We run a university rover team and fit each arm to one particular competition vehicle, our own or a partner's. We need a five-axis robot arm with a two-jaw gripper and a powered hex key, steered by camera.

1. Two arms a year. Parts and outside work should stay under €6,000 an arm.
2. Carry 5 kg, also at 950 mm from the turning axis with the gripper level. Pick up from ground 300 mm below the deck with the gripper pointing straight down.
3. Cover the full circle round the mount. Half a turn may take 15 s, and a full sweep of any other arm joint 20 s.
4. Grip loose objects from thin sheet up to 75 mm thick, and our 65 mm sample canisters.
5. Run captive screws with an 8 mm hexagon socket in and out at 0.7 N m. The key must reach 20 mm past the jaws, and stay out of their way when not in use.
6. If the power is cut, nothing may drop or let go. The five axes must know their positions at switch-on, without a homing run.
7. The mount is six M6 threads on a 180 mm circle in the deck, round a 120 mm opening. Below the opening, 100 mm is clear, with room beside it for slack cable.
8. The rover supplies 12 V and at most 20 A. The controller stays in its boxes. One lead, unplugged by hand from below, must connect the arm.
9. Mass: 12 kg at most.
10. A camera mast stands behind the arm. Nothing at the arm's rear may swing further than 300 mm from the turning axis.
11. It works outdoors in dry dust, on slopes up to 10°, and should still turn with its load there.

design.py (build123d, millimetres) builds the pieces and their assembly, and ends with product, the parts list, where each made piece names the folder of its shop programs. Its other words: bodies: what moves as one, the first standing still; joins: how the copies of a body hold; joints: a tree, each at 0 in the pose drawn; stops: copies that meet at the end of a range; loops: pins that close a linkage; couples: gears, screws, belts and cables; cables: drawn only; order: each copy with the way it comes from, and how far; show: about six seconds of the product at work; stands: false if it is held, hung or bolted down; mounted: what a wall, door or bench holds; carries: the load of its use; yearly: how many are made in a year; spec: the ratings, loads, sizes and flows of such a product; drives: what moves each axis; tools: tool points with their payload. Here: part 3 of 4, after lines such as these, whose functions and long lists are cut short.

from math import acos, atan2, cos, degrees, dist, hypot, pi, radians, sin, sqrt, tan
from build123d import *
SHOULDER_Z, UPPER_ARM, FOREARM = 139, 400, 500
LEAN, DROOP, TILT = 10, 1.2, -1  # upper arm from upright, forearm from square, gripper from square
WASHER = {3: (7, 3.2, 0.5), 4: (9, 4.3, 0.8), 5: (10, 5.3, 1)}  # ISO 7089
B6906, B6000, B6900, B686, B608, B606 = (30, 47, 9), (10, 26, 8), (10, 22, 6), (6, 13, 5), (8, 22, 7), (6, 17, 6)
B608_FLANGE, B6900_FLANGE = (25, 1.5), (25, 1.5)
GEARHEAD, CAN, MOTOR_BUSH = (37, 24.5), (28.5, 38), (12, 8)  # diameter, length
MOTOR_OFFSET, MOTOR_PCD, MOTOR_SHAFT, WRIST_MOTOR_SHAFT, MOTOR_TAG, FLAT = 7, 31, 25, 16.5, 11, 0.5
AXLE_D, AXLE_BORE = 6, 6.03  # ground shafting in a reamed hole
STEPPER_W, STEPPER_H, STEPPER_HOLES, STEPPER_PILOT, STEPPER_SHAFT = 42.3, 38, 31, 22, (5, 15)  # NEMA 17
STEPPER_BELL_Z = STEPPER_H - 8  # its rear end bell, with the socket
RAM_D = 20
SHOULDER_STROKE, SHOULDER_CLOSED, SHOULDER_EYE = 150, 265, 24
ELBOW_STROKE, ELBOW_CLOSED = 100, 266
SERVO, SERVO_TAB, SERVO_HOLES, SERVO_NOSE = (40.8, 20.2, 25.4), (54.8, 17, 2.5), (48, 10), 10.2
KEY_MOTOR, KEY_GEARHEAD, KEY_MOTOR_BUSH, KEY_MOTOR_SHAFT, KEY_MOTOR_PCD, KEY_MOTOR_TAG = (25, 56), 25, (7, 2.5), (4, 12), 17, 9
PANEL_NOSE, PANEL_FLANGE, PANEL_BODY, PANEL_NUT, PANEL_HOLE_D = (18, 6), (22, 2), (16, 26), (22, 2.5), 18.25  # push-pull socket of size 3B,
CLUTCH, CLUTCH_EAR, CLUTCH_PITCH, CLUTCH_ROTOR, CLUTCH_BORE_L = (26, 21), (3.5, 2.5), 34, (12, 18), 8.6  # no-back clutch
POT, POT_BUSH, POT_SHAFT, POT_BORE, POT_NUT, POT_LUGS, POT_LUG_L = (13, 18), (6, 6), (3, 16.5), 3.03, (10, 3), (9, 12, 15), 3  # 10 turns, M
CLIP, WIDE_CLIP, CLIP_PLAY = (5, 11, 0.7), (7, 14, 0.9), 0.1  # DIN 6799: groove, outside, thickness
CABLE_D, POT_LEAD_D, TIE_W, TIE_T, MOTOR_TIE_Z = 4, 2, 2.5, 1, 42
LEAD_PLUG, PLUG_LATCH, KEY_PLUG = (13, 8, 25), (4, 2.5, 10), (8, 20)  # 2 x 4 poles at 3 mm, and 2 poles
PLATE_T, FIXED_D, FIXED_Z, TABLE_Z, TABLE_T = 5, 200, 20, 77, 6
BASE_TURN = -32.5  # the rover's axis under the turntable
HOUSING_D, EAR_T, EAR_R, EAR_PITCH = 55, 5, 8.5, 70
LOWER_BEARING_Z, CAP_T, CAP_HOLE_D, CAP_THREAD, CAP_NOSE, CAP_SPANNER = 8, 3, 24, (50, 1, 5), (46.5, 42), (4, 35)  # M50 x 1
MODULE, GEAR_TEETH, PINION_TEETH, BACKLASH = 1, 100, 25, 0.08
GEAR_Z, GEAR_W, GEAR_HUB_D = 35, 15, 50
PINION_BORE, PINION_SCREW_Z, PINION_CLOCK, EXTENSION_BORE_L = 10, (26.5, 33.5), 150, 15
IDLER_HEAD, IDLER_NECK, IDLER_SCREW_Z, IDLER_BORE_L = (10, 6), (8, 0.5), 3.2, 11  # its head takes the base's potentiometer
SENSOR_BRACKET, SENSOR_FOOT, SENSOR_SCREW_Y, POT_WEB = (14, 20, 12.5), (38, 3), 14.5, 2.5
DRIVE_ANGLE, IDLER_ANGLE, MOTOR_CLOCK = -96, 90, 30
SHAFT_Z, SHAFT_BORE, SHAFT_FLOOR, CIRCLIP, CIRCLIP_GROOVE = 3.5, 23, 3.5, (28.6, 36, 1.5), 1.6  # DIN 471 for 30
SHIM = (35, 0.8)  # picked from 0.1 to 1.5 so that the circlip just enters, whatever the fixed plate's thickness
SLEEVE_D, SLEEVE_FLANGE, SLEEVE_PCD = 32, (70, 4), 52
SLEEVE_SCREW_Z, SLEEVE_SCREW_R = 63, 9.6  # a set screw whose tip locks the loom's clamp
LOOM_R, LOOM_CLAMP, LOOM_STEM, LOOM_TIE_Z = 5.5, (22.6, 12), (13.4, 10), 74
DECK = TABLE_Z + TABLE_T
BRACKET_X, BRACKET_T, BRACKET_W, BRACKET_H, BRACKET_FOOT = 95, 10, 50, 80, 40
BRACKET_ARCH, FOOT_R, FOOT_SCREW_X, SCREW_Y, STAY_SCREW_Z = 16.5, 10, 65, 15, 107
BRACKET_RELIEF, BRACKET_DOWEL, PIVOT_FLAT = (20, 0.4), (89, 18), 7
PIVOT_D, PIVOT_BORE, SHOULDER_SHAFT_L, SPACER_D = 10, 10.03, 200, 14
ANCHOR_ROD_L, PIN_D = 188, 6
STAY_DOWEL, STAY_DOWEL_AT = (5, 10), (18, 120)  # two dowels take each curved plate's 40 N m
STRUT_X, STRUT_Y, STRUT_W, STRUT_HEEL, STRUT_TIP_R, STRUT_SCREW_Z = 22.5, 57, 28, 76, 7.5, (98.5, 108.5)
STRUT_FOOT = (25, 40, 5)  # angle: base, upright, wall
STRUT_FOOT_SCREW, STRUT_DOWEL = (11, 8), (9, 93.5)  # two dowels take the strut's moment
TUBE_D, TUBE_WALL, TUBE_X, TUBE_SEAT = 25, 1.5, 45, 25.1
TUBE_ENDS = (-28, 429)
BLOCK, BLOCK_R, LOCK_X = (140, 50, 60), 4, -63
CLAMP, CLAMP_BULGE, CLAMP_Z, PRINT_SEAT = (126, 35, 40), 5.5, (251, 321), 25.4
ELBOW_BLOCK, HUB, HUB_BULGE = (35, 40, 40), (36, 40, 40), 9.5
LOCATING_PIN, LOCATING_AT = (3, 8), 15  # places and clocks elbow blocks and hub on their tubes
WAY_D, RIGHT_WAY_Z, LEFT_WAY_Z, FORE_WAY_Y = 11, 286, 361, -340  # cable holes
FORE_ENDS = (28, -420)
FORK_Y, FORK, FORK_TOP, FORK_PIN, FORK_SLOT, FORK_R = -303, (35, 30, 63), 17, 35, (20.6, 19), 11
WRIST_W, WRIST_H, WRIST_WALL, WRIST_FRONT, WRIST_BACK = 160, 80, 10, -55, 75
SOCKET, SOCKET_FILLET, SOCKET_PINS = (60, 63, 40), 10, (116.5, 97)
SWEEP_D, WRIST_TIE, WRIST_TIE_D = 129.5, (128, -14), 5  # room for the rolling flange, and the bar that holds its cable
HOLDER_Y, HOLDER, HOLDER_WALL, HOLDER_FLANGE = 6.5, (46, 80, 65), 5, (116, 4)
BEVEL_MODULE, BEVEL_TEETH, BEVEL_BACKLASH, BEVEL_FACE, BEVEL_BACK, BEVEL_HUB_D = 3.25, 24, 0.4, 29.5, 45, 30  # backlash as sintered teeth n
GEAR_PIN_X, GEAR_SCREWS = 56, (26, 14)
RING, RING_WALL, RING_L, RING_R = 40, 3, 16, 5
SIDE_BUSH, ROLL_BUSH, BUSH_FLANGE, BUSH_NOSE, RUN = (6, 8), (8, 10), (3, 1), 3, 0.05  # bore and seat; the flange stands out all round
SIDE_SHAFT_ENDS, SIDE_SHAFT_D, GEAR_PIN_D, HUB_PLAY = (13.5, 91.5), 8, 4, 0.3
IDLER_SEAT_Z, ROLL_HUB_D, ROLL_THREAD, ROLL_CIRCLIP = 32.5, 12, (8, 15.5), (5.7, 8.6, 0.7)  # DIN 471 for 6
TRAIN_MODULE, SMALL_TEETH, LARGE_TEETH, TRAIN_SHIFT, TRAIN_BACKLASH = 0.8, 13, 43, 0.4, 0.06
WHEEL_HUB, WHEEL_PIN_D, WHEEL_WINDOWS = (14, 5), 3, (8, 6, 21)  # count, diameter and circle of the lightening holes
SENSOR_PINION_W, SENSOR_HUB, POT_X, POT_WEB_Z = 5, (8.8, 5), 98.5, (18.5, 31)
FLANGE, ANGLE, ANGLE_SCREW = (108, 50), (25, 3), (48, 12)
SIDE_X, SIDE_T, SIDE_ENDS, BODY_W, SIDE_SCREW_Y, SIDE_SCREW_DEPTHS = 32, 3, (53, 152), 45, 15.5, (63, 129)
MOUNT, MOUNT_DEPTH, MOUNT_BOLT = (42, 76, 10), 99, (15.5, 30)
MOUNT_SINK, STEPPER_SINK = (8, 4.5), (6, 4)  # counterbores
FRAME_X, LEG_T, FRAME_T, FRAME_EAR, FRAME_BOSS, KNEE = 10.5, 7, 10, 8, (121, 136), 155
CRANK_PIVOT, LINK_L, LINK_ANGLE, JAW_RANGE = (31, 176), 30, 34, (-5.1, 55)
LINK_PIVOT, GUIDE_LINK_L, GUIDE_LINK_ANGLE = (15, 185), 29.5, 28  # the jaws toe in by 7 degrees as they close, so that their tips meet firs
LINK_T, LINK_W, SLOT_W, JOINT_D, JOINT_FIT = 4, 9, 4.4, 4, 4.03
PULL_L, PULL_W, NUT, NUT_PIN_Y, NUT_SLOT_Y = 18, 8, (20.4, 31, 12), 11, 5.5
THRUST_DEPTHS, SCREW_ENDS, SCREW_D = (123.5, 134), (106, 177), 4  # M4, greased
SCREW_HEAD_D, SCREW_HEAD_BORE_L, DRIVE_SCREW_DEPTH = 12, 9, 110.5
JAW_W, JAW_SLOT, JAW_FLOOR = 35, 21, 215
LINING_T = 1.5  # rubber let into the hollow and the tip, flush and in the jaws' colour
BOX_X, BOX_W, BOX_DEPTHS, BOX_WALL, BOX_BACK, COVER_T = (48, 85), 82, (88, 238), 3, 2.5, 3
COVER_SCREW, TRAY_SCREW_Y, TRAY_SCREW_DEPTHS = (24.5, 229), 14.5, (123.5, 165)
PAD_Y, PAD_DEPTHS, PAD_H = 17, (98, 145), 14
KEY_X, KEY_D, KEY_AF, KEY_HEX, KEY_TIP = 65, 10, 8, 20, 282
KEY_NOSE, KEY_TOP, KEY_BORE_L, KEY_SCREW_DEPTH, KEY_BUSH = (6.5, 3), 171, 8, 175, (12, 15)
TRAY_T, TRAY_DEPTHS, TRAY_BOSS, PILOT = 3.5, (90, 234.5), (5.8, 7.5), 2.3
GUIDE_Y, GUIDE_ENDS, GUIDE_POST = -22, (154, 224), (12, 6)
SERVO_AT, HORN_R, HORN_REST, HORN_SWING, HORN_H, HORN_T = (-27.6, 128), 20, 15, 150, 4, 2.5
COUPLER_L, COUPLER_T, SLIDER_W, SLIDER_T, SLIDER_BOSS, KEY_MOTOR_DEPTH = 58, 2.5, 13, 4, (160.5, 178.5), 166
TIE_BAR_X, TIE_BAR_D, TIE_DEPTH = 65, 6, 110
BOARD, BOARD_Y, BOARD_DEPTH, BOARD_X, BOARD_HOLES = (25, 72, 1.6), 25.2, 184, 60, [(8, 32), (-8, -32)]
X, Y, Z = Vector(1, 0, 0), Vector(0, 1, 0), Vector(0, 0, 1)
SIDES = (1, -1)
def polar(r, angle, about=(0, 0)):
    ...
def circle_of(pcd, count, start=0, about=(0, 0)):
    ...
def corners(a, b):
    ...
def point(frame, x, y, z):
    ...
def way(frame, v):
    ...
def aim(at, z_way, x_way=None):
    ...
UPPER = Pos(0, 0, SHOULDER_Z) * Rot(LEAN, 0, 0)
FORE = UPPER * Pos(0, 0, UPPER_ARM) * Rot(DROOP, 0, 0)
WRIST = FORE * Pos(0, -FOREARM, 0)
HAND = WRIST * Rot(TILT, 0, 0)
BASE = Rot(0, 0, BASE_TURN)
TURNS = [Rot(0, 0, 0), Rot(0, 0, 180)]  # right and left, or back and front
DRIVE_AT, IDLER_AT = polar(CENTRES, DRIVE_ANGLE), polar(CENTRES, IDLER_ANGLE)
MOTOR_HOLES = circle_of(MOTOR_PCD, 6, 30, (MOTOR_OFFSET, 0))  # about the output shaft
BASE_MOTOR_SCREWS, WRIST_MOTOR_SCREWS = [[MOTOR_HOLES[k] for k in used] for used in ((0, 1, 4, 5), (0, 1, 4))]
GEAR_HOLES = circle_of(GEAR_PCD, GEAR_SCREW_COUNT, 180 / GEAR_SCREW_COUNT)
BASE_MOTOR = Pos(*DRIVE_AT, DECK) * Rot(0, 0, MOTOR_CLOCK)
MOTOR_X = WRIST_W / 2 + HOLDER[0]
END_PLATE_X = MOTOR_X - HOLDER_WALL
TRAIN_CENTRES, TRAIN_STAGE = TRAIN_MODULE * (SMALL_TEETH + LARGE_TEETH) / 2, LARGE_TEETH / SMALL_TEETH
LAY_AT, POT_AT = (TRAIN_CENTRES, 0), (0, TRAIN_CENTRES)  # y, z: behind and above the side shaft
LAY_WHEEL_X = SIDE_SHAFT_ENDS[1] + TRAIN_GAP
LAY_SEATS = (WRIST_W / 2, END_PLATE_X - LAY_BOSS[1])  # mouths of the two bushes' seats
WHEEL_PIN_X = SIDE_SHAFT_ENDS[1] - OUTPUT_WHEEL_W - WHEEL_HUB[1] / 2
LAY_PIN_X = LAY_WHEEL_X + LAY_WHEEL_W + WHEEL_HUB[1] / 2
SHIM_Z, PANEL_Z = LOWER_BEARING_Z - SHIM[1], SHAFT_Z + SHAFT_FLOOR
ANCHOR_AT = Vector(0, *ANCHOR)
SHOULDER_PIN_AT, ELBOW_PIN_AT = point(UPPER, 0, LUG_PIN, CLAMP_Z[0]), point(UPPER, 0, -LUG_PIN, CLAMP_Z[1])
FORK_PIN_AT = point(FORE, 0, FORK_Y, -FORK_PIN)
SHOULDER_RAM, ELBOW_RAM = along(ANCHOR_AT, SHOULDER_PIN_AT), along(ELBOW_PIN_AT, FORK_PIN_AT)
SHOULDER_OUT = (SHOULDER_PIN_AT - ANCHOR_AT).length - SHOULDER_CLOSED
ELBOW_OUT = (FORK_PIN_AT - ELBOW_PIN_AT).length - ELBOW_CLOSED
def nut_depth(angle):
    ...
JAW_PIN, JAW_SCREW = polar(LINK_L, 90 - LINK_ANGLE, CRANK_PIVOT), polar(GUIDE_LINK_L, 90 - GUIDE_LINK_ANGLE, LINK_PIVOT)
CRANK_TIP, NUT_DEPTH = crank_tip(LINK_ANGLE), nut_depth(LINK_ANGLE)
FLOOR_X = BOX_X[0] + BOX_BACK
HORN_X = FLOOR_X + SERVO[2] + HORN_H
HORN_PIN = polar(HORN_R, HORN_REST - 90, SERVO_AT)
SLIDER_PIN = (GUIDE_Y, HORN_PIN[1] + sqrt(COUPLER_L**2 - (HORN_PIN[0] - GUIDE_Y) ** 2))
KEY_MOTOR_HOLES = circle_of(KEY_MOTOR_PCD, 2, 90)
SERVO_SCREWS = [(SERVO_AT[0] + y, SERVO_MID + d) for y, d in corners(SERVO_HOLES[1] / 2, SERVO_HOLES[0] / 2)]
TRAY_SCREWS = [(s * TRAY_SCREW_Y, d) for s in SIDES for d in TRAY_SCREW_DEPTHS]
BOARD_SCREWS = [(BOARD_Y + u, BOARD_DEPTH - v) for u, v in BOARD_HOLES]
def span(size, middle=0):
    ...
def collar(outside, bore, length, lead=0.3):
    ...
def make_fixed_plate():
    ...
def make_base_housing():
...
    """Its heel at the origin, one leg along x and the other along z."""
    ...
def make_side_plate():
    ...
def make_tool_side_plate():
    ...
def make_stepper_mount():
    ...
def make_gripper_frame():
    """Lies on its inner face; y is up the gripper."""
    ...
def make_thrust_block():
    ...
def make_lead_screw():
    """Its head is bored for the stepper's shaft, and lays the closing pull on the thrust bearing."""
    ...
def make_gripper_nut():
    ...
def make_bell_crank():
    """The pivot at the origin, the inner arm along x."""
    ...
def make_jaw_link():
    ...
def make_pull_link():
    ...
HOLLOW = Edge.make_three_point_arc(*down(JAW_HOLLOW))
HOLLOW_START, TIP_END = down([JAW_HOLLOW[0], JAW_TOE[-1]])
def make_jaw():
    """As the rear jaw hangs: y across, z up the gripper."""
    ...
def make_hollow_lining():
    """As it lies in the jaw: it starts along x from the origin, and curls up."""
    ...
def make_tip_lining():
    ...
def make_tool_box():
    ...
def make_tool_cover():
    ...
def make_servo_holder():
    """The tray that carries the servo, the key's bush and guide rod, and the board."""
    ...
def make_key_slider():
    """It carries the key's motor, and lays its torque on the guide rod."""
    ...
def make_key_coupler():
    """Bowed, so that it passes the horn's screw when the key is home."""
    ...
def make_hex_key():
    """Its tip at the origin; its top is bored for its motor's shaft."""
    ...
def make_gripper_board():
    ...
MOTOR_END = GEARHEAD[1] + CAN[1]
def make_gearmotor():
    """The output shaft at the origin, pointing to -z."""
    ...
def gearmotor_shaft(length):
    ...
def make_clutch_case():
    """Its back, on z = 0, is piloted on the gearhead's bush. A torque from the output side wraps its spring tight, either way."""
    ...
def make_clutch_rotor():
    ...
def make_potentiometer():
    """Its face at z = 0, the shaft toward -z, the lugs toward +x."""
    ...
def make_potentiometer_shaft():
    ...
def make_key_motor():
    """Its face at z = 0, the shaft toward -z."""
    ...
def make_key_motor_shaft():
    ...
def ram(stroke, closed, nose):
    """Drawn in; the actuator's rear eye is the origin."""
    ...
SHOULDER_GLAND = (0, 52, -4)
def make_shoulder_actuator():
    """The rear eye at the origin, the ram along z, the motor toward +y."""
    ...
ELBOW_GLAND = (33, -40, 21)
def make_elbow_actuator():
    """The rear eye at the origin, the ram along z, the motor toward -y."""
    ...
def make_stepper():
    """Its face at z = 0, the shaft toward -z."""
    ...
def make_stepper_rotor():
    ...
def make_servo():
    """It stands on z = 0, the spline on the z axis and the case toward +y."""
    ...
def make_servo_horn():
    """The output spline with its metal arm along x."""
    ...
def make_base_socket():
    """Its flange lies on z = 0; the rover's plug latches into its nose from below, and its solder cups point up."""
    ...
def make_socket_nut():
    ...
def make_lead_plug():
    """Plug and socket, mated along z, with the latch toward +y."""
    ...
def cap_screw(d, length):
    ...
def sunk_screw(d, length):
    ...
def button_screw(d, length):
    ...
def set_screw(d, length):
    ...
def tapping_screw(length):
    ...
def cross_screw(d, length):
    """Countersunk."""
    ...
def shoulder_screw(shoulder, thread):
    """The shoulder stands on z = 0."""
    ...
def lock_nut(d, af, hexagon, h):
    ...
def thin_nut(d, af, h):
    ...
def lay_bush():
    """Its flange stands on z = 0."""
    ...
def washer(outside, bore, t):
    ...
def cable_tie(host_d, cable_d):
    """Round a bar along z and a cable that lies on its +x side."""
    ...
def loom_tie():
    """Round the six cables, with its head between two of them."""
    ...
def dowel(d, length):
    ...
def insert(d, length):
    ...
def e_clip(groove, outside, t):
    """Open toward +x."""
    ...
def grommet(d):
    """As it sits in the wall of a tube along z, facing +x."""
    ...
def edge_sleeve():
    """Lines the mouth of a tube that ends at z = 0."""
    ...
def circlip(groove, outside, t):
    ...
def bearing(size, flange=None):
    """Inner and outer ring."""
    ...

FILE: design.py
# ================================================================ assembly
def meshed(angle):
    """The turn at which a pinion that stands at this angle meshes with the central gear, with its set screws toward the rear left."""
    step = 360 / PINION_TEETH
    turn = angle + 180 + (angle - BASE_TURN) * GEAR_TEETH / PINION_TEETH + step / 2
    return turn + round((PINION_CLOCK - turn) / step) * step


def mating(turn, toward):
    """The turn of a 13-tooth pinion that lies this way from a 43-tooth wheel with this turn."""
    return toward + 180 + (toward - turn) * TRAIN_STAGE + 180 / SMALL_TEETH


def in_holders(x, at=(0, 0), turn=0, facing=1):
    """Right and left places at x whose z points outward, or inward; turns are counted from behind, upward."""
    return [WRIST * aim((s * x, *at), facing * s * X, (0, *polar(1, turn))) for s in SIDES]


def outward(frame, x, y=0, z=0, up=Z):
    """Right and left places at x whose z points outward."""
    return [frame * aim((s * x, y, z), s * X, up) for s in SIDES]


def on_side(x, at):
    """A place in the gripper at (across, depth) whose z points along +x."""
    return aim((x, at[0], -at[1]), X, Y)


def between(x, a, b):
    """The place of a flat link from a to b, both as (across, depth)."""
    return aim((x, a[0], -a[1]), X, (0, b[0] - a[0], a[1] - b[1]))


def radial(r, z):
    return aim((r, 0, z), X)


def lining(start, heading):
    """The place of a jaw's lining whose face starts at this (y, z) and runs this way, with the jaw on its right."""
    run = Vector(0, *heading).normalized()
    return aim(Vector(0, *start) - X.cross(run) * LINING_T, X.cross(run), run)


PINIONS = [Pos(*at, GEAR_Z) * Rot(0, 0, meshed(angle)) for at, angle in ((DRIVE_AT, DRIVE_ANGLE), (IDLER_AT, IDLER_ANGLE))]
MOTORS = [BASE_MOTOR, *[WRIST * wrist_motor(s) for s in SIDES]]
HANDS = [HAND * turn for turn in TURNS]
FLAT_YZ = aim((0, 0, 0), X, Y)  # stands a plate upright, along the arm
TOOL = HAND * on_side(FLOOR_X, SERVO_AT)
KEY_DRIVE = HAND * Pos(KEY_X, 0, -KEY_MOTOR_DEPTH)
BOARD_PLACE = HAND * aim((BOARD_X, BOARD_Y, -BOARD_DEPTH), X, Y)
COLLARS = outward(UPPER, COLLAR_X[0], z=UPPER_ARM, up=Y)
OUTPUT_TURN = 90 + TILT
LAY_TURN, SENSOR_TURN = mating(OUTPUT_TURN, 0), mating(OUTPUT_TURN, 90)
INPUT_TURN = mating(LAY_TURN, 180)
CLUTCHES = [WRIST * wrist_clutch(s) for s in SIDES]
BASE_POT_Z = DECK + SENSOR_BRACKET[2]
POTS = [aim((*IDLER_AT, BASE_POT_Z), Z, Y), *in_holders(POT_X, POT_AT)]
POT_SHAFTS = [PINIONS[1] * Pos(0, 0, BASE_POT_Z - GEAR_Z), *in_holders(POT_X, POT_AT, SENSOR_TURN)]
SENSOR_PINIONS = [place * Pos(0, 0, -POT_SHAFT[1]) for place in POT_SHAFTS[1:]]
MOTOR_TIES = [aim(point(place, MOTOR_OFFSET, 0, MOTOR_TIE_Z), way(place, Z), side) for place, side in zip(MOTORS, (X, way(WRIST, Y), way(WRIST, Y)))]
LEAD_PLUGS = [aim((16, 100, 117), (0, 8, 5), (0, 5, -8)), ELBOW_RAM * aim((ELBOW_GLAND[0] + 2, *ELBOW_GLAND[1:]), X, Z), aim((16, -21, 91), (1, -3, 0), (3, 1, 0)),
              *[FORE * aim((s * 35, -371, 10), -Y, -s * Z) for s in SIDES]]
KEY_PLUG_PLACE = HAND * aim((79, 16, -104), -Z)
CABLE_TIES = [HAND * Pos(TIE_BAR_X, BOARD_Y, -TIE_DEPTH), WRIST * Pos(WRIST_TIE_X, *WRIST_TIE)]
BASE_FIXINGS = [BASE_MOTOR * aim((*at, -TABLE_T), -Z) for at in BASE_MOTOR_SCREWS]
WRIST_FIXINGS = [place * aim((*at, -HOLDER_WALL), -Z) for place in MOTORS[1:] for at in WRIST_MOTOR_SCREWS]
ACTUATOR_PINS = ((SHOULDER_PIN_AT, LUG_CLIP_X), (ELBOW_PIN_AT, LUG_CLIP_X), (FORK_PIN_AT, FORK_CLIP_X))
SCREW_DRIVE = HAND * Rot(0, 0, 90)
LINK_X = FRAME_X + LEG_T

if __name__ == "__main__":
    base_inner, base_outer = bearing(B6906)
    small_inner, small_outer = bearing(B686)
    shoulder_inner, shoulder_outer = bearing(B6000)
    elbow_inner, elbow_outer = bearing(B6900, B6900_FLANGE)
    cheek_inner, cheek_outer = bearing(B608, B608_FLANGE)
    thrust_inner, thrust_outer = bearing(B606)
    base_bearings = [Pos(0, 0, z) for z in (LOWER_BEARING_Z, GEAR_Z + GEAR_W - B6906[2])]
    small_bearings = [Pos(*IDLER_AT, DECK - B686[2]), *[HAND * Pos(0, 0, IDLER_SEAT_Z + k * B686[2]) for k in range(2)]]
    shoulder_bearings = outward(UPPER, BRACKET_X - BRACKET_T)
    elbow_bearings = [place * Rot(180, 0, 0) for place in outward(FORE, COLLAR_X[0])]
    cheek_bearings = outward(WRIST, CHEEK_BEARING_X)
    thrust_bearing = HAND * Pos(0, 0, -SCREW_SHOULDER)
    feet = [Pos(0, STRUT_Y, DECK) * turn * Pos(STRUT_FOOT_X, 0, 0) for turn in TURNS]
    pinion, gearmotor, wrist_motor_shaft = make_pinion(), make_gearmotor(), gearmotor_shaft(WRIST_MOTOR_SHAFT)
    bracket, curved_plate, strut, strut_foot = make_shoulder_bracket(), make_curved_plate(), make_strut(), make_strut_foot()
    shoulder_spacer, pin_spacer, thrust_collar = make_shoulder_spacer(), make_pin_spacer(), make_thrust_collar()
    tube_cap, clamp, elbow_block = make_tube_cap(), make_cross_clamp(), make_elbow_block()
    side_gear, side_shaft, bush = make_side_gear(), make_side_shaft(), make_centre_bush()

    output_wheel, lay_wheel, layshaft, input_pinion, sensor_pinion = make_output_wheel(), make_lay_wheel(), make_layshaft(), make_input_pinion(), make_sensor_pinion()
    clutch_case, clutch_rotor, flanged_liner = make_clutch_case(), make_clutch_rotor(), lay_bush()
    pot, pot_shaft, pot_nut = make_potentiometer(), make_potentiometer_shaft(), thin_nut(POT_BUSH[0], *POT_NUT)
    roll_bush, wide_clip, hollow_lining, tip_lining = make_roll_bush(), e_clip(*WIDE_CLIP), make_hollow_lining(), make_tip_lining()
    angle, frame, crank, jaw = make_gripper_angle(), make_gripper_frame(), make_bell_crank(), make_jaw()
    jaw_link, pull_link, clip, wide_grommet = make_jaw_link(), make_pull_link(), e_clip(*CLIP), grommet(WAY_D)
    m3x8, m3x10, m3x12, m4x10, m4x12, m4x16, m4x20, m4x25, m4x30 = [cap_screw(*size) for size in ((3, 8), (3, 10), (3, 12), (4, 10), (4, 12), (4, 16), (4, 20), (4, 25), (4, 30))]
    washer_m3, washer_m4, washer_m5 = [washer(*WASHER[size]) for size in (3, 4, 5)]
    button_m3x6, button_m4x12, lug_pin = button_screw(3, 6), button_screw(4, 12), make_lug_pin()
    motor_tie, lead_plug = cable_tie(CAN[0], CABLE_D), make_lead_plug()
    m5x12, m5x16, cross_m3x8, sunk_m3x12, sunk_m4x10 = cap_screw(5, 12), cap_screw(5, 16), cross_screw(3, 8), sunk_screw(3, 12), sunk_screw(4, 10)
    grub_m3x3, grub_m3x4, grub_m4x3, grub_m4x5, grub_m4x6 = [set_screw(*size) for size in ((3, 3), (3, 4), (4, 3), (4, 5), (4, 6))]
    tapping, locating_pin, stay_dowel, wheel_pin = tapping_screw(9.5), dowel(*LOCATING_PIN), dowel(*STAY_DOWEL), dowel(WHEEL_PIN_D, WHEEL_HUB[0])
    pin_6x40, pin_4x10, pin_4x20, pin_4x28, pin_4x35 = [dowel(*size) for size in ((6, 40), (4, 10), (4, 20), (4, 28), (4, 35))]
    insert_m4, insert_m3, short_insert, nut_m4 = insert(4, 8), insert(3, 6), insert(3, 4), lock_nut(4, 7, 3.2, 5)
    link_screw, coupler_screw = shoulder_screw(5, 4), shoulder_screw(3, 3)
    hollow_place = lining(HOLLOW_START, tuple(HOLLOW % 0)[:2])
    tip_place = lining(TIP_END, [a - b for a, b in zip(HOLLOW_START, TIP_END)])

    assembly = Compound(children=[
        BASE * Pos(0, 0, FIXED_Z) * make_fixed_plate(),  # Fixed plate-1
        BASE * make_base_housing(),  # Base housing-1
        BASE * Pos(0, 0, GEAR_Z) * make_central_gear(),  # Central gear-1
        BASE * make_socket_cap(),  # Socket cap-1
        *[BASE * aim((*at, FIXED_Z + 0.1), -Z) * sunk_m3x12 for at in GEAR_HOLES],  # Gear screw
        *[BASE * aim((*at, FIXED_Z - EAR_T), -Z) * m5x12 for at in circle_of(EAR_PITCH, 2)],  # Housing screw
        *[place * base_outer for place in base_bearings],  # Base bearing outer
        *[place * base_inner for place in base_bearings],  # Base bearing inner
        Pos(0, 0, TABLE_Z) * make_turning_plate(),  # Turning plate-1
        BASE * Pos(0, 0, TABLE_Z) * make_flanged_sleeve(),  # Flanged sleeve-1
        Pos(0, 0, PANEL_Z) * make_base_socket(),  # Base socket-1
        aim((0, 0, SHAFT_Z), -Z) * make_socket_nut(),  # Socket nut-1
        Pos(0, 0, SLEEVE_SCREW_Z) * make_loom_clamp(),  # Loom clamp-1
        Pos(0, 0, LOOM_TIE_Z) * loom_tie(),  # Loom tie-1
        BASE * radial(SLEEVE_SCREW_R + 6, SLEEVE_SCREW_Z) * grub_m4x6,  # Loom screw-1
        Pos(0, 0, SHIM_Z) * washer(SHIM[0], B6906[0] + 0.1, SHIM[1]),  # Spindle shim-1
        Pos(0, 0, SHIM_Z - CIRCLIP[2]) * circlip(*CIRCLIP),  # Circlip-1
        *[aim((*at, TABLE_Z - SLEEVE_FLANGE[1]), -Z) * washer_m4 for at in circle_of(SLEEVE_PCD, 4)],  # Sleeve washer
        *[aim((*at, TABLE_Z - SLEEVE_FLANGE[1] - WASHER[4][2]), -Z) * m4x10 for at in circle_of(SLEEVE_PCD, 4)],  # Sleeve screw
        BASE_MOTOR * gearmotor,  # Gearmotor-1
        PINIONS[0] * Pos(0, 0, DECK - GEAR_Z) * gearmotor_shaft(MOTOR_SHAFT),  # Gearmotor shaft-1
        *[place * washer_m3 for place in BASE_FIXINGS + WRIST_FIXINGS],  # Motor washer
        *[place * Pos(0, 0, WASHER[3][2]) * m3x12 for place in BASE_FIXINGS],  # Motor screw
        *[place * motor_tie for place in MOTOR_TIES],  # Motor tie
        *[place * pinion for place in PINIONS],  # Pinion
        PINIONS[0] * Pos(0, 0, DECK - GEAR_Z) * make_pinion_carrier(),  # Pinion carrier-1
        PINIONS[0] * make_motor_extension(),  # Motor extension-1
        *[PINIONS[0] * radial(AXLE_D / 2 - FLAT + 3, z) * grub_m4x3 for z in PINION_SCREW_Z],  # Extension screw
        PINIONS[1] * make_idler_extension(),  # Idler extension-1
        *[PINIONS[1] * radial(AXLE_D / 2 - FLAT + 5, z) * grub_m4x5 for z in PINION_SCREW_Z],  # Pinion screw
        PINIONS[1] * Pos(0, 0, DECK - GEAR_Z) * make_idler_shaft(),  # Idler shaft-1
        PINIONS[1] * radial(POT_SHAFT[0] / 2 - FLAT + 4, DECK + IDLER_SCREW_Z - GEAR_Z) * grub_m3x4,  # Idler screw-1
        Pos(*IDLER_AT, DECK) * make_sensor_bracket(),  # Sensor bracket-1
        *[Pos(*at, DECK + SENSOR_FOOT[1]) * m3x8 for at in SENSOR_SCREWS],  # Sensor bracket screw
        *[place * pot for place in POTS],  # Potentiometer
        *[place * pot_shaft for place in POT_SHAFTS],  # Potentiometer shaft
        *[place * Pos(0, 0, -POT_WEB - POT_NUT[1]) * pot_nut for place in POTS],  # Potentiometer nut
        *[place * small_outer for place in small_bearings],  # Idler bearing outer
        *[place * small_inner for place in small_bearings],  # Idler bearing inner
        *[Pos(*at, TABLE_Z) * pin_4x10 for at in corners(*BRACKET_DOWEL)],  # Bracket dowel
        *[turn * Pos(-BRACKET_X, 0, DECK) * bracket for turn in TURNS[::-1]],  # Shoulder bracket
        *[Pos(*at, DECK + BRACKET_T) * washer_m5 for at in corners(FOOT_SCREW_X, SCREW_Y)],  # Bracket washer
        *[Pos(*at, DECK + BRACKET_T + WASHER[5][2]) * m5x16 for at in corners(FOOT_SCREW_X, SCREW_Y)],  # Bracket screw
        *[place * shoulder_outer for place in shoulder_bearings],  # Shoulder bearing outer
        *[place * shoulder_inner for place in shoulder_bearings],  # Shoulder bearing inner
        *[Pos(s * (BRACKET_X - BRACKET_T - PLATE_T / 2) - PLATE_T / 2, 0, 0) * FLAT_YZ * curved_plate for s in SIDES],  # Curved plate
        *[aim((x, y, STAY_DOWEL_AT[1]), (x, 0, 0)) * stay_dowel for x, y in corners(BRACKET_X - BRACKET_T - PLATE_T, STAY_DOWEL_AT[0])],  # Plate dowel
        *[aim((x, y, STAY_SCREW_Z), (x, 0, 0)) * washer_m4 for x, y in corners(BRACKET_X, SCREW_Y)],  # Plate washer
        *[aim((x, y, STAY_SCREW_Z), (x, 0, 0)) * m4x16 for x, y in corners(BRACKET_X + WASHER[4][2], SCREW_Y)],  # Plate screw
        *[place * strut_foot for place in feet],  # Strut foot
        *[Pos(*at, DECK + STRUT_FOOT[2] - 0.1) * sunk_m4x10 for at in FOOT_SCREWS],  # Foot screw
        *[Pos(s * (STRUT_X + PLATE_T / 2) - PLATE_T / 2, 0, 0) * FLAT_YZ * strut for s in SIDES],  # Strut
        *[place * radial(STRUT_FOOT[2] - 0.1, z - DECK) * sunk_m4x10 for place in feet for z in STRUT_SCREW_Z],  # Strut screw
        *[place * aim((-PLATE_T, s * STRUT_DOWEL[0], STRUT_DOWEL[1] - DECK), X) * pin_4x10 for place in feet for s in SIDES],  # Strut dowel
        aim(ANCHOR_AT, X) * make_anchor_rod(),  # Anchor rod-1
        *[place * clip for place in outward(Pos(ANCHOR_AT), ROD_CLIP_X - CLIP[2] / 2, up=-Z)],  # Rod clip
        *[place * pin_spacer for at, x in ((ANCHOR_AT, SHOULDER_EYE), (SHOULDER_PIN_AT, RAM_D), (ELBOW_PIN_AT, RAM_D)) for place in outward(Pos(at), x / 2 + 0.25)],  # Pin spacer
        SHOULDER_RAM * make_shoulder_actuator(),  # Shoulder actuator-1
        SHOULDER_RAM * Pos(0, 0, SHOULDER_OUT) * ram(SHOULDER_STROKE, SHOULDER_CLOSED, 10),  # Shoulder ram-1
        UPPER * make_shoulder_block(),  # Shoulder block-1
        UPPER * aim((0, 0, 0), X, Z) * make_shoulder_shaft(),  # Shoulder shaft-1
        *[place * shoulder_spacer for place in outward(UPPER, BLOCK[0] / 2 + 0.05)],  # Shoulder spacer
        UPPER * Pos(LOCK_X, 0, PIVOT_D / 2 - FLAT + 30) * cap_screw(5, 30),  # Lock screw-1
        UPPER * Pos(TUBE_X, 0, 0) * make_right_tube(),  # Right tube-1
        UPPER * Pos(-TUBE_X, 0, 0) * make_left_tube(),  # Left tube-1
        UPPER * Pos(TUBE_X, 0, RIGHT_WAY_Z) * Rot(0, 0, -90) * grommet(WAY_D - 4),  # Small grommet-1
        UPPER * Pos(-TUBE_X, 0, LEFT_WAY_Z) * Rot(0, 0, 90) * wide_grommet,  # Grommet-1
        *[FORE * aim((0, FORE_WAY_Y, 0), Y, s * X) * wide_grommet for s in SIDES],  # Grommet
        *[UPPER * Pos(s * TUBE_X, 0, TUBE_ENDS[1]) * tube_cap for s in SIDES],  # Tube cap
        *[UPPER * Pos(0, 0, z) * turn * clamp for z, turn in zip(CLAMP_Z, TURNS)],  # Cross clamp
        *[UPPER * aim((s * TUBE_X, -20, z), Y) * pin_6x40 for z in CLAMP_Z for s in SIDES],  # Clamp pin
        *[aim(at, X) * lug_pin for at in (SHOULDER_PIN_AT, ELBOW_PIN_AT)],  # Lug pin
        *[place * clip for at, x in ACTUATOR_PINS for place in outward(Pos(at), x - CLIP[2] / 2, up=way(UPPER, Z))],  # Pin clip
        *[place * lead_plug for place in LEAD_PLUGS],  # Lead plug
        KEY_PLUG_PLACE * collar(KEY_PLUG[0], CABLE_D, KEY_PLUG[1], 0.8),  # Key plug-1
        *[UPPER * turn * Pos(TUBE_X, 0, UPPER_ARM) * elbow_block for turn in TURNS],  # Elbow block
        *[place * locating_pin for place in outward(UPPER, TUBE_X - ELBOW_BLOCK[0] / 2, z=UPPER_ARM - LOCATING_AT)],  # Locating pin
        FORE * aim((HUB[0] / 2, -LOCATING_AT, 0), -X) * locating_pin,  # Locating pin-3
        UPPER * aim((0, 0, UPPER_ARM), X, Y) * make_elbow_shaft(),  # Elbow shaft-1
        *[place * thrust_collar for place in COLLARS],  # Thrust collar
        *[place * radial(PIVOT_D / 2 - FLAT + 6, COLLAR_SCREW_X - COLLAR_X[0]) * grub_m4x6 for place in COLLARS],  # Collar screw
        *[place * elbow_outer for place in elbow_bearings],  # Elbow bearing outer
        *[place * elbow_inner for place in elbow_bearings],  # Elbow bearing inner
        ELBOW_RAM * make_elbow_actuator(),  # Elbow actuator-1
        ELBOW_RAM * Pos(0, 0, ELBOW_OUT) * ram(ELBOW_STROKE, ELBOW_CLOSED, 8),  # Elbow ram-1
        FORE * Rot(90, 0, 0) * make_elbow_hub(),  # Elbow hub-1
        FORE * make_forearm_tube(),  # Forearm tube-1
        FORE * aim((0, FORE_ENDS[0], 0), Y) * edge_sleeve(),  # Edge sleeve-1
        FORE * Pos(0, FORK_Y, 0) * make_forearm_clamp(),  # Forearm clamp-1
        FORE * aim((-20, FORK_Y, 0), X) * pin_6x40,  # Fork cross pin-1
        aim(FORK_PIN_AT, X) * make_fork_pin(),  # Fork pin-1
        WRIST * make_wrist_frame(),  # Wrist frame-1
        WRIST * aim((-SOCKET[0] / 2, SOCKET_PINS[0], 0), X) * dowel(PIN_D, SOCKET[0]),  # Socket cross pin-1
        WRIST * Pos(0, SOCKET_PINS[1], -SOCKET[2] / 2) * pin_6x40,  # Socket pin-1
        *[place * cheek_outer for place in cheek_bearings],  # Cheek bearing outer
        *[place * cheek_inner for place in cheek_bearings],  # Cheek bearing inner
        *[WRIST * aim((s * WRIST_W / 2, *at), s * X) * insert_m4 for s in SIDES for at in HOLDER_HOLES],  # Cheek insert
        *[WRIST * aim((s * (WRIST_W - WRIST_WALL) / 2, *at), s * X) * pin_4x10 for s in SIDES for at in HOLDER_PINS],  # Holder dowel
        WRIST * make_right_motor_holder(),  # Right motor holder-1
        WRIST * make_left_motor_holder(),  # Left motor holder-1
        *[WRIST * aim((s * (WRIST_W / 2 + HOLDER_FLANGE[1]), *at), s * X) * button_m4x12 for s in SIDES for at in HOLDER_HOLES],  # Holder screw
        *[place * side_gear for place in outward(HAND, 0)],  # Side gear
        *[place * side_shaft for place in outward(HAND, 0)],  # Side shaft
        *[HAND * Pos(s * GEAR_PIN_X, 0, -14) * pin_4x28 for s in SIDES],  # Gear pin
        *[place * clip for place in outward(HAND, SIDE_CLIP - CLIP[2] / 2, up=Y)],  # Side clip
        *[place * output_wheel for place in in_holders(SIDE_SHAFT_ENDS[1], turn=OUTPUT_TURN, facing=-1)],  # Output wheel
        *[place * layshaft for place in in_holders(0, LAY_AT, LAY_TURN)],  # Layshaft
        *[place * lay_wheel for place in in_holders(LAY_WHEEL_X, LAY_AT, LAY_TURN)],  # Lay wheel
        *[place * radial(-WHEEL_HUB[0] / 2, 0) * wheel_pin for place in in_holders(WHEEL_PIN_X, turn=OUTPUT_TURN) + in_holders(LAY_PIN_X, LAY_AT, LAY_TURN)],  # Wheel pin
        *[place * flanged_liner for x, facing in zip(LAY_SEATS, SIDES) for place in in_holders(x, LAY_AT, facing=facing)],  # Layshaft bush
        *[place * input_pinion for place in in_holders(0, turn=INPUT_TURN)],  # Input pinion
        *[place * clutch_case for place in CLUTCHES],  # Clutch case
        *[place * clutch_rotor for place in in_holders(END_PLATE_X, turn=INPUT_TURN, facing=-1)],  # Clutch rotor
        *[place * Pos(*at) * short_insert for place in CLUTCHES for at in circle_of(CLUTCH_PITCH, 2)],  # Clutch insert
        *[place * Pos(*at, CLUTCH_EAR[1]) * button_m3x6 for place in CLUTCHES for at in circle_of(CLUTCH_PITCH, 2)],  # Clutch screw
        *[place * gearmotor for place in MOTORS[1:]],  # Wrist gearmotor
        *[place * wrist_motor_shaft for place in in_holders(MOTOR_X, turn=INPUT_TURN)],  # Wrist gearmotor shaft
        *[place * Pos(0, 0, WASHER[3][2]) * m3x10 for place in WRIST_FIXINGS],  # Wrist motor screw
        *[place * sensor_pinion for place in SENSOR_PINIONS],  # Sensor pinion
        *[place * radial(POT_SHAFT[0] / 2 - FLAT + 3, SENSOR_PINION_W + SENSOR_HUB[1] / 2) * grub_m3x3 for place in SENSOR_PINIONS],  # Sensor pinion screw
        HAND * Rot(90, 0, 0) * make_centre_block(),  # Centre block-1
        *[HAND * aim(out * RING_INSIDE, -out) * bush for out in (X, -X)],  # Centre bush
        *[HAND * aim(out * RING / 2, out) * roll_bush for out in (Z, -Z)],  # Roll bush
        HAND * make_idler_gear(),  # Idler gear-1
        HAND * make_roll_shaft(),  # Roll shaft-1
        *[HAND * aim((0, 0, z - WIDE_CLIP[2] / 2), Z, Y) * wide_clip for z in ROLL_CLIPS],  # Roll clip
        HAND * Pos(0, 0, ROLL_TOP) * circlip(*ROLL_CIRCLIP),  # Roll circlip-1
        HAND * Rot(180, 0, 0) * make_output_gear(),  # Output gear-1
        *[HAND * aim((*at, -BEVEL_BACK), -Z) * insert_m4 for at in corners(GEAR_SCREWS[0] / 2, GEAR_SCREWS[1] / 2)],  # Gear insert
        HAND * Pos(0, 0, -FLANGE_DEPTH) * make_gripper_flange(),  # Gripper flange-1
        *[HAND * aim((*at, -FLANGE_DEPTH), -Z) * m4x12 for at in corners(GEAR_SCREWS[0] / 2, GEAR_SCREWS[1] / 2)],  # Flange screw
        HAND * aim((0, 0, -FLANGE_DEPTH), -Z) * lock_nut(8, 13, 6.8, 9.2),  # Roll nut-1
        *[place * aim((ANGLE_X, 0, -FLANGE_DEPTH), -Z, X) * angle for place in HANDS],  # Gripper angle
        *[HAND * aim((*at, -FLANGE_DEPTH - ANGLE[1]), -Z) * m4x10 for at in corners(*ANGLE_SCREW)],  # Angle screw
        HANDS[0] * Pos(SIDE_X, 0, 0) * FLAT_YZ * make_tool_side_plate(),  # Tool side plate-1
        HANDS[1] * Pos(SIDE_X, 0, 0) * FLAT_YZ * make_side_plate(),  # Side plate-1
        *[place * on_side(ANGLE_X + ANGLE[1], (y, SIDE_SCREW_DEPTHS[0])) * m4x12 for place in HANDS for y in span(2 * SIDE_SCREW_Y)],  # Side screw
        *[place * aim((SIDE_X, y, -SIDE_SCREW_DEPTHS[0]), -X, Y) * nut_m4 for place in HANDS for y in span(2 * SIDE_SCREW_Y)],  # Side nut
        *[place * on_side(ANGLE_X, (y, SIDE_SCREW_DEPTHS[1])) * m4x30 for place in HANDS for y in span(2 * SIDE_SCREW_Y)],  # Frame screw
        HAND * Pos(0, 0, -MOUNT_DEPTH) * make_stepper_mount(),  # Stepper mount-1
        HAND * Pos(0, 0, -MOUNT_DEPTH) * make_stepper(),  # Stepper-1
        SCREW_DRIVE * Pos(0, 0, -MOUNT_DEPTH) * make_stepper_rotor(),  # Stepper rotor-1
        *[HAND * aim((*at, STEPPER_SINK[1] - EAR_DEPTH), -Z) * m3x10 for at in corners(STEPPER_HOLES / 2, STEPPER_HOLES / 2)],  # Stepper screw
        SCREW_DRIVE * radial(STEPPER_SHAFT[0] / 2 - FLAT + 4, -DRIVE_SCREW_DEPTH) * grub_m3x4,  # Drive screw-1
        SCREW_DRIVE * make_lead_screw(),  # Lead screw-1
        HAND * Pos(0, 0, -THRUST_DEPTHS[0]) * make_thrust_block(),  # Thrust block-1
        thrust_bearing * thrust_outer,  # Thrust bearing outer-1
        thrust_bearing * thrust_inner,  # Thrust bearing inner-1
        *[place * Pos(FRAME_X, 0, 0) * FLAT_YZ * frame for place in HANDS],  # Gripper frame
        *[HAND * Pos(*at, -MOUNT_DEPTH - MOUNT_SINK[1]) * m4x20 for at in corners(*MOUNT_BOLT)],  # Mount bolt
        *[HAND * aim((*at, -EAR_DEPTH - FRAME_EAR), -Z, X) * nut_m4 for at in corners(*MOUNT_BOLT)],  # Mount nut
        HAND * Pos(0, 0, -NUT_DEPTH) * make_gripper_nut(),  # Gripper nut-1
        *[place * between(-LINK_T / 2, (NUT_PIN_Y, NUT_DEPTH), CRANK_TIP) * pull_link for place in HANDS],  # Pull link
        *[place * on_side(-10, (NUT_PIN_Y, NUT_DEPTH)) * pin_4x20 for place in HANDS],  # Nut pin
        *[place * between(0, CRANK_PIVOT, CRANK_TIP) * crank for place in HANDS],  # Bell crank
        *[place * on_side(-10, CRANK_TIP) * pin_4x20 for place in HANDS],  # Crank pin
        *[place * on_side(-LINK_X, CRANK_PIVOT) * pin_4x35 for place in HANDS],  # Pivot pin
        *[place * jaw for place in HANDS],  # Jaw
        *[place * hollow_place * hollow_lining for place in HANDS],  # Hollow lining
        *[place * tip_place * tip_lining for place in HANDS],  # Tip lining
        *[place * on_side(-JAW_W / 2, JAW_PIN) * pin_4x35 for place in HANDS],  # Jaw pin
        *[side * insert_m3 for place in HANDS for side in outward(place, JAW_W / 2, JAW_SCREW[0], -JAW_SCREW[1])],  # Jaw insert
        *[place * between(s * (LINK_X + 0.1 + LINK_T / 2) - LINK_T / 2, LINK_PIVOT, JAW_SCREW) * jaw_link for place in HANDS for s in SIDES],  # Jaw link
        *[side * link_screw for place in HANDS for side in outward(place, LINK_X, LINK_PIVOT[0], -LINK_PIVOT[1])],  # Link screw
        *[side * link_screw for place in HANDS for side in outward(place, JAW_W / 2, JAW_SCREW[0], -JAW_SCREW[1])],  # Jaw screw
        HAND * make_tool_box(),  # Tool box-1
        *[HAND * on_side(FLOOR_X, (PAD_Y, depth)) * washer_m4 for depth in PAD_DEPTHS],  # Box washer
        *[HAND * on_side(FLOOR_X + WASHER[4][2], (PAD_Y, depth)) * m4x25 for depth in PAD_DEPTHS],  # Box screw
        *[HAND * aim((SIDE_X, PAD_Y, -depth), -X, Y) * nut_m4 for depth in PAD_DEPTHS],  # Box nut
        CABLE_TIES[0] * cable_tie(TIE_BAR_D - 0.2, CABLE_D),  # Box tie-1
        CABLE_TIES[1] * cable_tie(WRIST_TIE_D, CABLE_D),  # Wrist tie-1
        HAND * make_servo_holder(),  # Servo holder-1
        *[HAND * aim((BOX_X[0], y, -depth), -X) * tapping for y, depth in TRAY_SCREWS],  # Tray screw
        TOOL * make_servo(),  # Servo-1

        HAND * between(FLOOR_X, SERVO_AT, HORN_PIN) * make_servo_horn(),  # Servo horn-1
        *[HAND * on_side(FLOOR_X + SERVO_TAB[1] + SERVO_TAB[2], at) * tapping for at in SERVO_SCREWS],  # Servo screw
        HAND * Pos(KEY_X, 0, -TRAY_DEPTHS[1]) * collar(KEY_BUSH[0], KEY_D + RUN, KEY_BUSH[1]),  # Key bush-1
        HAND * Pos(KEY_X, GUIDE_Y, -GUIDE_ENDS[1]) * dowel(PIN_D, GUIDE_ENDS[1] - GUIDE_ENDS[0]),  # Guide rod-1
        HAND * make_key_slider(),  # Key slider-1
        HAND * on_side(HORN_X, SLIDER_PIN) * short_insert,  # Slider insert-1
        KEY_DRIVE * make_key_motor(),  # Key motor-1
        KEY_DRIVE * make_key_motor_shaft(),  # Key motor shaft-1
        *[KEY_DRIVE * aim((*at, -SLIDER_T), -Z) * washer_m3 for at in KEY_MOTOR_HOLES],  # Slider washer
        *[KEY_DRIVE * aim((*at, -SLIDER_T - WASHER[3][2]), -Z) * m3x8 for at in KEY_MOTOR_HOLES],  # Slider screw
        HAND * Pos(KEY_X, 0, -KEY_TIP) * make_hex_key(),  # Hex key-1
        KEY_DRIVE * radial(KEY_MOTOR_SHAFT[0] / 2 - FLAT + 3, KEY_MOTOR_DEPTH - KEY_SCREW_DEPTH) * grub_m3x3,  # Key screw-1
        HAND * between(HORN_X + 0.1, HORN_PIN, SLIDER_PIN) * make_key_coupler(),  # Key coupler-1
        *[HAND * on_side(HORN_X, at) * coupler_screw for at in (HORN_PIN, SLIDER_PIN)],  # Coupler screw
        BOARD_PLACE * make_gripper_board(),  # Gripper board-1
        *[HAND * on_side(BOARD_X + BOARD[2], at) * tapping for at in BOARD_SCREWS],  # Board screw
        *[HAND * on_side(BOX_X[1], (y, COVER_SCREW[1])) * insert_m3 for y in span(2 * COVER_SCREW[0])],  # Cover insert
        HAND * make_tool_cover(),  # Tool cover-1
        *[HAND * on_side(BOX_X[1] + COVER_T - 0.1, (y, COVER_SCREW[1])) * cross_m3x8 for y in span(2 * COVER_SCREW[0])],  # Cover screw
    ])


# ================================================================ product
def made(name, material, finish):
    return {name: {"folder": name.lower().replace(" ", "_"), "material": material, "finish": finish}}


def bought(what, *names, **more):
    return {name: {"bought": what, **more} for name in names}


def fastener(what, *names):
    return bought(what, *names, finish="zinc steel")


def steel_pin(what, grams, *names, material="free-cutting steel 11SMnPb30"):
    return bought(what, *names, grams=grams, finish="steel", material=material)


def thread(male, d, pitch, a, b):
    return {"male": male, "d": d, "pitch": pitch, "from": list(a), "to": list(b)}


def c(name, *numbers):
    """Copies of a piece by their numbers."""
    return [f"{name}-{k}" for k in numbers or (1,)]


def every(name, count):
    return c(name, *range(1, count + 1))


def hinge(name, on, moves, at, axis, limits=None, **more):
    return {"name": name, "type": "hinge", "on": on, "moves": moves, "at": at, "axis": axis, **({"range": list(limits)} if limits else {}), **more}


def slide(name, on, moves, at, axis, limits, **more):
    return {**hinge(name, on, moves, at, axis, limits, **more), "type": "slide"}


def put(copies, source=None, travel=30, **more):
    return {"put": copies, **({"from": source, "travel": travel} if source else {}), **more}


def group(name, source, travel, *steps):
    return [{"group": name, "steps": list(steps)}, put(["@" + name], source, travel)]


def rings(name, number=1):
    return c(name + " outer", number) + c(name + " inner", number)


def both(name, source=X, travel=30, each=1):
    """Puts the right copies from one side and the left ones from the other."""
    return [put(c(name, *range(k * each + 1, (k + 1) * each + 1)), source * s, travel) for k, s in enumerate(SIDES)]


def in_hand(place, at, x=0):
    return point(place, x, at[0], -at[1])


# Small shafts and pins of 42CrMo4 are cut from ground bar, tempered as sold to 900 MPa yield.
ALLOY, STEEL, TOUGH, NYLON, BRONZE = "aluminium 6061-T6", "steel C45", "alloy steel 42CrMo4", "PA12", "phosphor bronze"
SHAFTING, BRASS, RUBBER = "hardened shaft steel", "brass C360", "rubber NBR"
SATIN, ORANGE, BROWN, DARK = "#e9e7d8 anodised aluminium", "#e5805f anodised aluminium", "#a06c28 anodised aluminium", "#454543 anodised aluminium"
IVORY, BLUE_GREY, CHARCOAL, LINING = "#e6e3cf plastic", "#ccd2ea plastic", "#454543 plastic", "#ccd2ea rubber"
GEARMOTOR = "geared DC motor 37 mm, 810:1, 12 V 10 rpm, 1 N m rated, 2.5 N m at its 0.7 A limit"
WRIST_GEARMOTOR = "geared DC motor 37 mm, 150:1, 12 V 50 rpm, 1 N m rated, 1.5 N m at its 1.4 A limit"
NO_BACK = "two-way no-back clutch (wrap-spring load brake) 26 x 21, D bores 6, 2 N m"
POTENTIOMETER = "10-turn potentiometer 10 k, 13 x 18, bush M6 x 0.75, shaft 3"
KEY_GEARMOTOR = "geared DC motor 25 mm, 12 V 12 rpm, 0.8 N m rated, 2 N m at its 1 A limit"
SHOULDER_ACTUATOR = "linear actuator 12 V 5 A, 1000 N, 10 mm/s, 150 stroke, self-locking screw, limit switches, potentiometer"
ELBOW_ACTUATOR = "linear actuator 12 V 5 A, 1000 N, 10 mm/s, 100 stroke, self-locking screw, limit switches, potentiometer"
STEPPER = "NEMA 17 stepper motor 42 x 38, 1.7 A, 1.65 ohm, 3.2 mH, 0.36 N m holding"
HOBBY_SERVO = "low-profile hobby servo with metal horn, 5 V 1.2 A, 0.7 N m"
GEARHEAD_THREADS = [thread(False, 3, 0.5, (*at, 0), (*at, 6)) for at in MOTOR_HOLES]
UP_ARM, BEHIND_ARM = way(UPPER, Z), way(UPPER, Y)
UP_FORE, BACK_FORE = way(FORE, Z), way(FORE, Y)
UP_HAND, BACK_HAND = way(HAND, Z), way(HAND, Y)
TUBES, HOLDERS = c("Right tube") + c("Left tube"), c("Right motor holder") + c("Left motor holder")
JAWS = (("rear", HANDS[0]), ("front", HANDS[1]))
WRIST_SIDES = ((1, 1, "right"), (2, -1, "left"))
NUT_RANGE = [nut_depth(a) - NUT_DEPTH for a in JAW_RANGE]


def route(body, frame, *stations):
    """Points of a cable on one body, each (x, y, z, direction) in that frame."""
    return [[body, point(frame, x, y, z), way(frame, Vector(heading).normalized())] for x, y, z, heading in stations]


def cable(d, *routes, finish="black rubber"):
    return {"d": d, "finish": finish, "through": [station for part in routes for station in part]}


def from_loom(angle):
    """From the socket's solder cups, through the clamp."""
    return route("turntable", Pos(), *[(*polar(LOOM_R, angle), z, Z) for z in (PANEL_Z + PANEL_BODY[1], SLEEVE_SCREW_Z + LOOM_CLAMP[1] / 2 + LOOM_STEM[1])])


def into(body, plug):
    return route(body, plug, (0, 0, 2, Z))


def out_of(body, plug, length=LEAD_PLUG[2]):
    return route(body, plug, (0, 0, length - 2, Z))


def into_tube(s, angle, lane, foot):
    """In a bow under the shoulder block, into the right or left tube and past the shoulder shaft."""
    (x, y), (u, v) = polar(LOOM_R, angle), foot
    return (from_loom(angle) + route("turntable", Pos(), (x + s * 3, y + 8, 91.5, (s * 0.5, 1, 0.6)), (s * 25.5, lane + 23.5, 96, (s, 0, 0.2)))
            + route("upper arm", UPPER * Pos(s * TUBE_X, 0, 0), (u, 0.8 * v + 0.9, -31, (s * 0.1, -0.55, 1)), (u, v, -7, Z), (u, v, 7, Z)))


def to_forearm(angle, lane, foot, shank, mouth, fore):
    """Up the left tube, out of its back and into the forearm's open end."""
    (x, z), (u, w) = mouth, fore
    return (into_tube(-1, angle, lane, foot)
            + route("upper arm", UPPER * Pos(-TUBE_X, 0, 0), (*shank, CLAMP_Z[0] - 10, Z), (*shank, CLAMP_Z[1] + 4, Z),
                    (x, -5, LEFT_WAY_Z + z - 15, Z), (x, 10, LEFT_WAY_Z + z, Y), (x, 24, LEFT_WAY_Z + z, Y))
            + route("forearm", FORE, (u - 20, 58, w - 22, (0.75, 0, 0.66)), (u, 32, w, -Y), (u, -8, w, -Y), (u, FORK_Y - 5, w, -Y)))


def along_motor(body, tie):
    """Under the tie on the motor's can, and over its end."""
    r, end = (CAN[0] + CABLE_D) / 2, MOTOR_END - MOTOR_TIE_Z
    return route(body, tie, (r, 0, -3, Z), (r, 0, end - 3, Z), (r - 0.8, 0, end + 4, (-0.3, 0, 1)))


def to_wrist_plug(s):
    return route("forearm", FORE, (s * 11.7, FORE_WAY_Y, 2.1, (s, -0.5, 0))) + into("forearm", WRIST_PLUGS[s])


def to_wrist_motor(s):
    """Round the wrist frame and along the motor."""
    return (out_of("forearm", WRIST_PLUGS[s]) + route("forearm", FORE, (s * 35, -399, 10, -Y), (s * 56, -421, 4, s * X), (s * 76, -421, 2, s * X))
            + route("forearm", WRIST, (s * 108, 51, 0, s * X), (s * 122, 51, 0, s * X), (s * 144, 32, -3, (s, -1, 0)))
            + along_motor("forearm", MOTOR_TIES[s]))


def to_wrist_pot(s):
    """Three cores of the motor's cable turn off through the holder's rear window."""
    return route("forearm", WRIST, (s * 90, 66, 1, (s, -1.2, 0)), (s * 105, 44, 11, (s * 0.2, -1, 0.3)), (s * (POT_X + POT_LUGS[1]), 20, POT_AT[1], -Y))


def cores(feed, place, d, ends):
    """From the end of a cable, one core to each solder tag."""
    body, at, heading = feed["through"][-1]
    return [cable(d, [[body, at, heading]], [[body, end := point(place, *spot), (end - at).normalized()]], finish=f"{colour} plastic")
            for spot, colour in zip(ends, ("red", "black", "yellow"))]


# Supply: battery, fuses, controller, bridges, stop button and its contactor stand in the rover.
#   12 V motor rail, 20 A fuse, through the contactor to six current-limited bridges and, by a 2 A fuse of its own, to the gripper's feed
#   5 V sensor rail, 0.5 A fuse
#   The socket turns with the spindle; the rover's lead hangs 500 free under it and takes the half turn each way.
#   Its 30 contacts bear 3.5 A each. Its six cables are 4 mm, PTFE, with power cores of 0.25 mm2 and signal cores of 0.08:
#   contacts 1-2     bridge 1, 0.7 A          base motor
#   contacts 3-6     bridge 2, 5 A            shoulder actuator through its two limit switches, two contacts and cores a pole
#   contacts 7-10    bridge 3, 5 A            elbow actuator likewise, in the right tube
#   contacts 11-14   bridges 4 and 5, 1.4 A   wrist motors, two cables in the left tube and the forearm
#   contacts 15-20   12 V 2 A, ground, servo pulse, direction, step, enable   plug J1 of the gripper board
#   contacts 21-22   bridge 6, 1 A            key motor, in the gripper's cable
#   contacts 23-29   5 V, ground, five wipers to the controller's analogue inputs; each potentiometer's cores run in its motor's cable,
#                    and the base's wiper in the shoulder actuator's
#   Gripper board: A4988 with a heat sink, at 1.5 A a phase, to the stepper by J2; 5 V 2 A rail from its converter to the A4988's logic and to the servo by J3.
#   Every motor parts at a keyed plug. The cables are drawn in with their contacts crimped on, and the housings go on afterwards.
# All five axes read their place from potentiometers as soon as the power is on, so none needs homing; pitch is the mean of the
# wrist's two, and roll half their difference. The controller keeps the ranges by them, and stops the elbow's ram at 90 mm. The stepper counts from the closed jaws.
# It lowers bridge 2's limit with the shoulder's angle to 115 N m, which leaves 3.5 kN on a base bearing and 125 MPa in the tubes.
# The stop button opens the motor rail. The screws of actuators and gripper lock themselves, and the no-back clutches hold the wrist
# (5 kg level puts 0.7 N m on each). The base has no brake: its gearhead's drag holds about 9 N m (an estimate).
PLUG_X = BOARD_X + BOARD[2] + 7.5
PLUGS = {"J1": (0, 22.5), "J2": (-4.5, 14.5), "J3": (-5.5, 31)}  # on the board
BASE_PLUG, WRIST_PLUGS = LEAD_PLUGS[2], dict(zip(SIDES, LEAD_PLUGS[3:]))
MOTOR_CABLES = [
    cable(CABLE_D, out_of("turntable", BASE_PLUG), route("turntable", Pos(), (26, -59, 106, Z)), along_motor("turntable", MOTOR_TIES[0])),
    *[cable(CABLE_D, to_wrist_motor(s)) for s in SIDES],
]
POT_CABLES = [
    cable(POT_LEAD_D, out_of("turntable", LEAD_PLUGS[0]), route("turntable", Pos(), (6, 131, 136, -X), (-2, 118, 127, (0, -1, -0.7)), (0, IDLER_AT[1] + 20, BASE_POT_Z + POT_LUGS[1], -Y))),
    *[cable(POT_LEAD_D, to_wrist_pot(s)) for s in SIDES],
]
CABLES = [
    cable(CABLE_D, from_loom(-60), into("turntable", BASE_PLUG)),
    cable(CABLE_D, to_forearm(120, 4.5, (2.1, 7.5), (6, 3), (2.1, -1.4), (2.1, 7.7)), to_wrist_plug(1)),
    cable(CABLE_D, to_forearm(180, 0, (-2.1, 7.5), (-6, 3), (-2.1, -1.4), (-2.1, 7.7)), to_wrist_plug(-1)),
    *MOTOR_CABLES,
    *POT_CABLES,
    *[core for feed, place in zip(MOTOR_CABLES, MOTORS) for core in cores(feed, place, 1.3, [(MOTOR_OFFSET + s * MOTOR_TAG, 0, MOTOR_END + 2.6) for s in SIDES])],
    *[core for feed, place in zip(POT_CABLES, POTS) for core in cores(feed, place, 0.8, [(POT[0] / 2 + POT_LUG_L - 0.4, 0, z) for z in POT_LUGS])],
    cable(CABLE_D, from_loom(60), route("turntable", Pos(), (5, 20, 92, (0.1, 1, 0)), (16, 66, 96, (0, 1, 0.3))), into("turntable", LEAD_PLUGS[0])),
    cable(CABLE_D, out_of("turntable", LEAD_PLUGS[0]), route("turntable", Pos(), (17, 215, 172, (0, 1, 0.4))),
          route("shoulder case", SHOULDER_RAM, (8, 28, -30, Y), (*SHOULDER_GLAND, Z))),
    cable(CABLE_D, into_tube(1, 0, 0, (0, 7.7)),
          route("upper arm", UPPER * Pos(TUBE_X, 0, 0), (6, 3, CLAMP_Z[0] - 10, Z), (5.5, 3, CLAMP_Z[0] + 5, Z),
                (0, -10, RIGHT_WAY_Z, (0, -1, 0.15)), (1, -20, RIGHT_WAY_Z, (0.1, -1, -0.2)), (4, -36, RIGHT_WAY_Z - 15, (0.3, -0.3, -1)), (18, -43, RIGHT_WAY_Z - 29, X)),
          route("elbow case", ELBOW_RAM, (80, -54, 16, Y)), route("elbow case", LEAD_PLUGS[1], (0, 0, LEAD_PLUG[2] - 2, -Z))),
    cable(CABLE_D, route("elbow case", LEAD_PLUGS[1], (0, 0, 2, -Z)), route("elbow case", ELBOW_RAM, (*ELBOW_GLAND, -X))),
    cable(CABLE_D, to_forearm(240, -9, (0, -7.7), (-6, -3), (0, 2.3), (-1, -7.7)),
          route("forearm", FORE, (11.7, FORE_WAY_Y, -2.1, (1, -0.5, 0)), (32.5, -359, 0, (0.2, -1, 0))),
          route("forearm", CABLE_TIES[1], *[((WRIST_TIE_D + CABLE_D) / 2 + 0.1, 0, z, -Z) for z in (0, -10)]),
          route("forearm", WRIST, (42, 128, -150, -Z)),  # a loop of 450 serves the whole pitch and roll
          route("gripper", HAND, (54, 98, -200, -Y), (64, 68, -160, Z), (66, 60, -85, Z), (68, 42, -66, -Y), (70, BOARD_Y, -86, -Z), (TIE_BAR_X + 4.9, BOARD_Y, -TIE_DEPTH, -Z), (PLUG_X + 4, BOARD_Y + 3, -140, -Z),
                (PLUG_X, BOARD_Y + PLUGS["J1"][0], PLUGS["J1"][1] - BOARD_DEPTH, (-0.5, 0, -1)))),
    cable(3, route("gripper", HAND, (0, STEPPER_W / 2 + 4, STEPPER_BELL_Z + 3 - MOUNT_DEPTH, Y), (11, 36, -66, X), (52, 31, -74, X), (64, 34, -86, -Z), (64, 34, -120, -Z), (80, 30, -155, -Z),
                   (PLUG_X, BOARD_Y + PLUGS["J2"][0], PLUGS["J2"][1] - BOARD_DEPTH, (-1, -0.4, -0.6)))),
